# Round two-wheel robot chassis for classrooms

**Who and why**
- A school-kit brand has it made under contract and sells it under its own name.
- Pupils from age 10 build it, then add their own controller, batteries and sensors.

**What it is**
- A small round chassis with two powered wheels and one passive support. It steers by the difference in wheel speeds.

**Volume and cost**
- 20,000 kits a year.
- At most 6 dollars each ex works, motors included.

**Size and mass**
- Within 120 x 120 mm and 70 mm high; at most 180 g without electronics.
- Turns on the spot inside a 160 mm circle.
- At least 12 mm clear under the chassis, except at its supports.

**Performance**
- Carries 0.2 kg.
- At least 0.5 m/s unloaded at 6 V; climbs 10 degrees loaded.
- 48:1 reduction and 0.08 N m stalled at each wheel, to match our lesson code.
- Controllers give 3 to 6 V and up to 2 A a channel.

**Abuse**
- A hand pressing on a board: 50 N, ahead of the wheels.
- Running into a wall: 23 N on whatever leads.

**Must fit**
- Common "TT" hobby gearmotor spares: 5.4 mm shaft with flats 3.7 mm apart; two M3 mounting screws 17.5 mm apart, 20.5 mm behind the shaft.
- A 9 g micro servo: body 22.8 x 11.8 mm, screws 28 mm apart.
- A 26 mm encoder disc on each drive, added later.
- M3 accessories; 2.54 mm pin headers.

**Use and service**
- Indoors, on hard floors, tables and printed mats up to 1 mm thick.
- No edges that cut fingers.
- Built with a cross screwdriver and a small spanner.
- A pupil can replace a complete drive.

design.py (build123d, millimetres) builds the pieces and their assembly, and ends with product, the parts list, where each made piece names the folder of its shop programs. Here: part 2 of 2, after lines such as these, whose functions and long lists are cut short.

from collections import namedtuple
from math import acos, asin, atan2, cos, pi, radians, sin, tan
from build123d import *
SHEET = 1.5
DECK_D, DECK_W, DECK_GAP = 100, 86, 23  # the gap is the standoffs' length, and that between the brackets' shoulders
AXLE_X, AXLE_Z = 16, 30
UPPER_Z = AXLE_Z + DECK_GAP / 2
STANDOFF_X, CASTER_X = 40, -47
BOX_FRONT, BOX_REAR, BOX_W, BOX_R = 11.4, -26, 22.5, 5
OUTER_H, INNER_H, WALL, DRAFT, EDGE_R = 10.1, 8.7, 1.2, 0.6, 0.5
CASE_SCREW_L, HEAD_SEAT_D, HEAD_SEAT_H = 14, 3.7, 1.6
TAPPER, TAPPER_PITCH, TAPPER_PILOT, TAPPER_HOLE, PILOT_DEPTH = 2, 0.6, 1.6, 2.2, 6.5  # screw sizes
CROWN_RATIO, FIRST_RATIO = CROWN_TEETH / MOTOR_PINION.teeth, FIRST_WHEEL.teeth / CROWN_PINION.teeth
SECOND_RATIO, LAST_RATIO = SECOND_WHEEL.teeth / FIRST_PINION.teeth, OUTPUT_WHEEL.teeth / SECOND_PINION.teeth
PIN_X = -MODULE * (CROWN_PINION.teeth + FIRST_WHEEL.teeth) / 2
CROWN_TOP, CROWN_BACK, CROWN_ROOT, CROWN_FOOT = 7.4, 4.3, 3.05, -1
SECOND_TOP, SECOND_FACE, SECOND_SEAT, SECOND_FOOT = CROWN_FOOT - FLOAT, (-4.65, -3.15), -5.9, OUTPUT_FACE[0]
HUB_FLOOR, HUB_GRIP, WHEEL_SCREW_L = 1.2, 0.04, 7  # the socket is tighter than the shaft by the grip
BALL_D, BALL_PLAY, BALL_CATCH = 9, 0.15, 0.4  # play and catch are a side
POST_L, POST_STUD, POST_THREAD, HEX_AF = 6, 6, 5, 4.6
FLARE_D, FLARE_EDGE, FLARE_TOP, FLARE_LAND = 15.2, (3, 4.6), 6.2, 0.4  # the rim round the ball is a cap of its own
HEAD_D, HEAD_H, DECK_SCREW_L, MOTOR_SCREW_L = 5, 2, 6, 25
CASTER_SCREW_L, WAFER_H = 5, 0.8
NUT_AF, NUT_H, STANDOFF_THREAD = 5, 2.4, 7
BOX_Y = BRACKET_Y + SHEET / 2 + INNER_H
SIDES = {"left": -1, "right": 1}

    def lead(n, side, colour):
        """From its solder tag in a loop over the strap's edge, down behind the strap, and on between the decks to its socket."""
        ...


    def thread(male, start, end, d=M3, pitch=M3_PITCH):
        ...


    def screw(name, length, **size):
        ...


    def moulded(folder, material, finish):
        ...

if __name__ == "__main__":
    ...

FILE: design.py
    def drive_steps(n, side):
        """One gearmotor with its bracket, built on the bench."""
        out, back, pair = [0, side, 0], [0, -side, 0], (2 * n - 1, 2 * n)
        motor = [f"Motor {part}-{n}" for part in ("can", "cap", "rotor")] + [f"Motor {part}-{k}" for part in ("magnet", "brush") for k in pair] + [f"Motor winding-{3 * n - k}" for k in range(3)]
        return [
            {"put": [f"Gearbox case-{n}"]},
            {"put": [f"Gear pin-{n}"], "from": back, "travel": 25},
            {"group": f"axle {n}", "steps": [{"put": [f"Square pin-{n}"]}, {"put": [f"Wheel shaft-{n}"], "from": out, "travel": 10}]},  # in the mould
            {"put": [f"@axle {n}"], "from": back, "travel": 30},
            # The output gear is pressed home with the wheel shaft's end on an anvil.
            # The teeth, pins and journals are greased before the cover goes on; the grease is not drawn
            *[{"put": [f"{part}-{n}"], "from": back, "travel": 20} for part in ("Crown gear", "First gear", "Second gear", "Output gear", "Gearbox cover")],
            {"put": [f"Case screw-{k}" for k in pair], "from": out, "travel": 20},
            {"group": f"motor {n}", "steps": [{"put": motor}, {"put": [f"Motor pinion-{n}"], "from": [1, 0, 0], "travel": 8}]},
            {"put": [f"@motor {n}"], "from": [-1, 0, 0], "travel": 25},
            {"put": [f"Motor strap-{n}"], "from": [-1, 0, 0], "travel": 28},
            {"put": [f"Motor screw-{k}" for k in pair], "from": out, "travel": 30},
            {"put": [f"Motor bracket-{n}"], "from": back, "travel": 12},
            {"put": [f"Nut-{k}" for k in pair], "from": back, "travel": 10},
        ]

    MOTOR = "small brushed DC motor 130, 3-6 V, 9600 rpm, 2.5 mN m and 0.42 A stalled, knurled shaft"
    RED, YELLOW, WHITE = "#9c1c20 anodised aluminium", "#f2d62e plastic", "white plastic"
    UNITS = [(n, name, side) for n, (name, side) in enumerate(SIDES.items(), 1)]
    SPIN = [0, 1, 0]

    product = {
        "name": "Two-wheel round robot chassis",
        "yearly": 20000,
        "pieces": {
            "Deck": {"folder": "deck", "material": "aluminium 5052-H32", "finish": RED},
            "Motor bracket": {"folder": "motor_bracket", "material": "aluminium 5052-H32", "finish": RED},
            "Gearbox case": moulded("gearbox_case", "ABS", YELLOW),
            "Gearbox cover": moulded("gearbox_cover", "ABS", YELLOW),
            "Motor pinion": moulded("motor_pinion", "acetal (POM)", WHITE),
            "Crown gear": moulded("crown_gear", "acetal (POM)", WHITE),
            "First gear": moulded("first_gear", "acetal (POM)", WHITE),
            "Second gear": moulded("second_gear", "acetal (POM)", WHITE),
            "Output gear": moulded("output_gear", "acetal (POM)", WHITE),
            "Wheel shaft": moulded("wheel_shaft", "acetal (POM)", WHITE),
            "Square pin": {"folder": "square_pin", "material": "stainless steel 304", "finish": "steel"},
            "Motor strap": {**moulded("motor_strap", "TPU", "clear"), "flexible": True},
            "Wheel": moulded("wheel", "ABS", "black plastic"),
            "Tyre": moulded("tyre", "silicone", "black rubber"),
            "Caster cup": moulded("caster_cup", "PA6", WHITE),
            "Caster cap": moulded("caster_cap", "PA6", WHITE),
            "Caster ball": {"bought": "acetal ball 9 mm", "material": "acetal (POM)", "finish": WHITE, "grams": 0.54},
            "Gear pin": {"bought": "ISO2338 2x18"},
            "Motor can": {"bought": MOTOR, "material": "steel", "finish": "zinc steel", "grams": 6},
            "Motor magnet": {"bought": MOTOR, "material": "ferrite", "finish": "ferrite", "grams": 1.9},
            "Motor cap": {"bought": MOTOR, "material": "nylon", "finish": "black plastic", "grams": 1},
            "Motor brush": {"bought": MOTOR, "material": "phosphor bronze", "finish": "copper", "grams": 0.08},
            "Motor rotor": {"bought": MOTOR, "material": "steel", "finish": "steel", "grams": 4.3},
            "Motor winding": {"bought": MOTOR, "material": "copper", "finish": "copper", "grams": 0.55},
            "Socket": {"bought": "crimp socket housing 1x2 with contacts, 2.54 mm pitch, 3 A", "material": "nylon", "finish": "black plastic", "grams": 0.3},
            "Standoff": {"bought": "hexagon standoff M3 x 23, female-female, 4.6 across flats, brass", "material": "brass", "finish": "brass", "grams": 2.9,
                         "threads": [thread(False, 0, STANDOFF_THREAD), thread(False, DECK_GAP, DECK_GAP - STANDOFF_THREAD)]},
            "Caster post": {"bought": "male-female hexagon standoff M3 x 6 + 6, 4.6 across flats, brass", "material": "brass", "finish": "brass", "grams": 1.05,
                            "threads": [thread(False, 0, POST_THREAD), thread(True, POST_L, POST_L + POST_STUD)]},
            "Nut": {"bought": "hexagon nut M3, 5 across flats, 2.4 high", "material": "steel", "finish": "nickel", "threads": [thread(False, 0, NUT_H)]},
            "Deck screw": screw("small pan head screw M3x6, head 5 x 2, cross recess", DECK_SCREW_L),
            "Motor screw": screw("small pan head screw M3x25, head 5 x 2, cross recess", MOTOR_SCREW_L),
            "Caster screw": screw("wafer head screw M3x5, head 5 x 0.8, cross recess", CASTER_SCREW_L),
            "Case screw": screw("self-tapping pan head screw 2x14, cross recess", CASE_SCREW_L, d=TAPPER, pitch=-TAPPER_PITCH),
            "Wheel screw": screw("self-tapping collar head screw 2x7, cross recess", WHEEL_SCREW_L, d=TAPPER, pitch=-TAPPER_PITCH),
        },
        "bodies": {
            "frame": ["Deck-1"],
            **{f"{name} {body}": copies for n, name, side in UNITS for body, copies in {
                "wheel": [f"{part}-{n}" for part in ("Wheel", "Tyre", "Wheel screw", "Wheel shaft", "Square pin", "Output gear")],
                "second gear": [f"Second gear-{n}"],
                "first gear": [f"First gear-{n}"],
                "crown gear": [f"Crown gear-{n}"],
                "rotor": [f"Motor rotor-{n}", f"Motor pinion-{n}", *[f"Motor winding-{3 * n - k}" for k in range(3)]],
            }.items()},
            "caster ball": ["Caster ball-1"],
        },
        "joins": [
            *[[f"{a}-{n}", f"{b}-{n}", how] for n, name, side in UNITS for a, b, how in (
                ("Wheel shaft", "Square pin", "overmould"),
                ("Output gear", "Square pin", "press"),
                ("Gear pin", "Gearbox case", "press"),
                ("Gear pin", "Gearbox cover", "press"),
                ("Motor pinion", "Motor rotor", "press"),
                ("Wheel", "Wheel shaft", "press"),  # pushed on by hand
                ("Motor strap", "Gearbox case", "snap"),  # its eye is stretched over the lug and hooks under the lip
                ("Motor strap", "Gearbox cover", "snap"),  # likewise
                ("Tyre", "Wheel", "press"),  # stretched over the rim's bead by hand; drawn with its free bore and its fitted tread
            )],
            ["Caster cup-1", "Caster screw-1", "overmould"],
            ["Caster cap-1", "Caster cup-1", "snap"],
        ],
        "joints": [
            *[{"name": f"{name} {body}", "type": "hinge", "on": "frame", "moves": f"{name} {body}", "at": [AXLE_X + x, side * (BOX_Y + z), AXLE_Z], "axis": axis}
              for n, name, side in UNITS for body, x, z, axis in (
                  ("wheel", 0, OUTER_H - WALL / 2, SPIN),
                  ("second gear", PIN_X, SECOND_FACE[1], SPIN),
                  ("first gear", 0, 0, SPIN),
                  ("crown gear", PIN_X, CROWN_ROOT, SPIN),
                  ("rotor", BOX_REAR, 0, [1, 0, 0]),
              )],
            {"name": "caster", "type": "ball", "on": "frame", "moves": "caster ball", "at": [CASTER_X, 0, BALL_D / 2], "axis": SPIN},
        ],
        "couples": [
            {"follows": f"{name} {follows}", "drive": f"{name} {drive}", "ratio": ratio, "between": [f"{a}-{n}", f"{b}-{n}"]}
            for n, name, side in UNITS for follows, drive, ratio, a, b in (
                ("second gear", "wheel", -LAST_RATIO, "Second gear", "Output gear"),
                ("first gear", "second gear", -SECOND_RATIO, "First gear", "Second gear"),
                ("crown gear", "first gear", -FIRST_RATIO, "Crown gear", "First gear"),
                ("rotor", "crown gear", side * CROWN_RATIO, "Motor pinion", "Crown gear"),
            )
        ],
        "drives": [{"joint": f"{name} wheel", "by": [f"Motor can-{n}", f"Motor rotor-{n}"], "rated": 0.02, "peak": 0.08, "speed": 1200, "brake": False} for n, name, side in UNITS],
        "rolls": {"along": [-1, 0, 0], "wheels": [*[[f"{name} wheel", f"Tyre-{n}"] for n, name, side in UNITS], ["caster.turn", "Caster ball-1"]]},
        "tools": [{"on": "Deck-2", "at": [-13, 0, UPPER_Z + SHEET], "payload_kg": 0.2}],
        "carries": [{"on": ["Deck-2"], "newtons": 2}],
        # The kit has no supply, board, sensor, brake or stop button: the buyer's battery and two-channel H-bridge plug into the sockets.
        # Left rail, 3 to 6 V, 0.2 A running, 0.42 A stalled: Socket-1, red and black 26 AWG leads, Motor brush-1 and -2.
        # Right rail, the same: Socket-2, red and black 26 AWG leads, Motor brush-3 and -4.
        "cables": [lead(n, side, colour) for n, name, side in UNITS for colour in ("red", "black")],
        "order": [
            {"put": ["Deck-1"]},
            {"put": ["Standoff-1", "Standoff-2"], "from": [0, 0, 1], "travel": 10},
            {"put": ["Deck screw-1", "Deck screw-2"], "from": [0, 0, -1], "travel": 10},
            {"group": "caster", "steps": [
                {"put": ["Caster screw-1"]},
                {"put": ["Caster cup-1"], "from": [0, 0, -1], "travel": 8},  # in the mould
                *[{"put": [f"Caster {part}-1"], "from": [0, 0, -1], "travel": 14} for part in ("ball", "cap")],
                {"put": ["Caster post-1"], "from": [0, 0, 1], "travel": 8},
            ]},
            {"put": ["@caster"], "from": [0, 0, -1], "travel": 10},
            {"put": ["Nut-5"], "from": [0, 0, 1], "travel": 8},
            *[step for n, name, side in UNITS for step in (
                {"group": f"{name} drive", "steps": drive_steps(n, side)},
                {"put": [f"@{name} drive"], "from": [0, 0, 1], "travel": 30},
            )],
            # The sockets come crimped on their leads, which are soldered to the motors before the straps go on; here they are only tucked in
            {"put": ["Socket-1", "Socket-2"], "from": [0, 0, 1], "travel": 30},
            {"put": ["Deck-2"], "from": [0, 0, 1], "travel": 15},
            {"put": ["Deck screw-3", "Deck screw-4"], "from": [0, 0, 1], "travel": 10},
            *[step for n, name, side in UNITS for step in (
                {"group": f"{name} wheel", "steps": [{"put": [f"Wheel-{n}"]}, {"put": [f"Tyre-{n}"], "from": [0, side, 0], "travel": 12}]},
                {"put": [f"@{name} wheel"], "from": [0, side, 0], "travel": 15},
                {"put": [f"Wheel screw-{n}"], "from": [0, side, 0], "travel": 12},
            )],
        ],
        "show": [
            {"move": {"roll": 190}, "seconds": 2.5},
            {"move": {"roll": -60}, "seconds": 2.5},
            {"move": {"roll": 0}, "seconds": 1},
        ],
        "spec": {
            "size": [104, 109, 60], "grams": 150, "volts": 6,
            "loads": [
                *[{"joint": f"{name} wheel", "newton_metres": 0.08} for name in SIDES],  # a stalled wheel
                {"on": "Deck-2", "newtons": 50, "way": [0, 0, -1], "at": [-13, 0, UPPER_Z + SHEET]},  # a hand that presses a board on
                {"on": "Caster cup-1", "newtons": 23, "way": [1, 0, 0], "at": [CASTER_X - FLARE_D / 2, 0, FLARE_EDGE[1]]},  # running into a wall
            ],
        },
    }
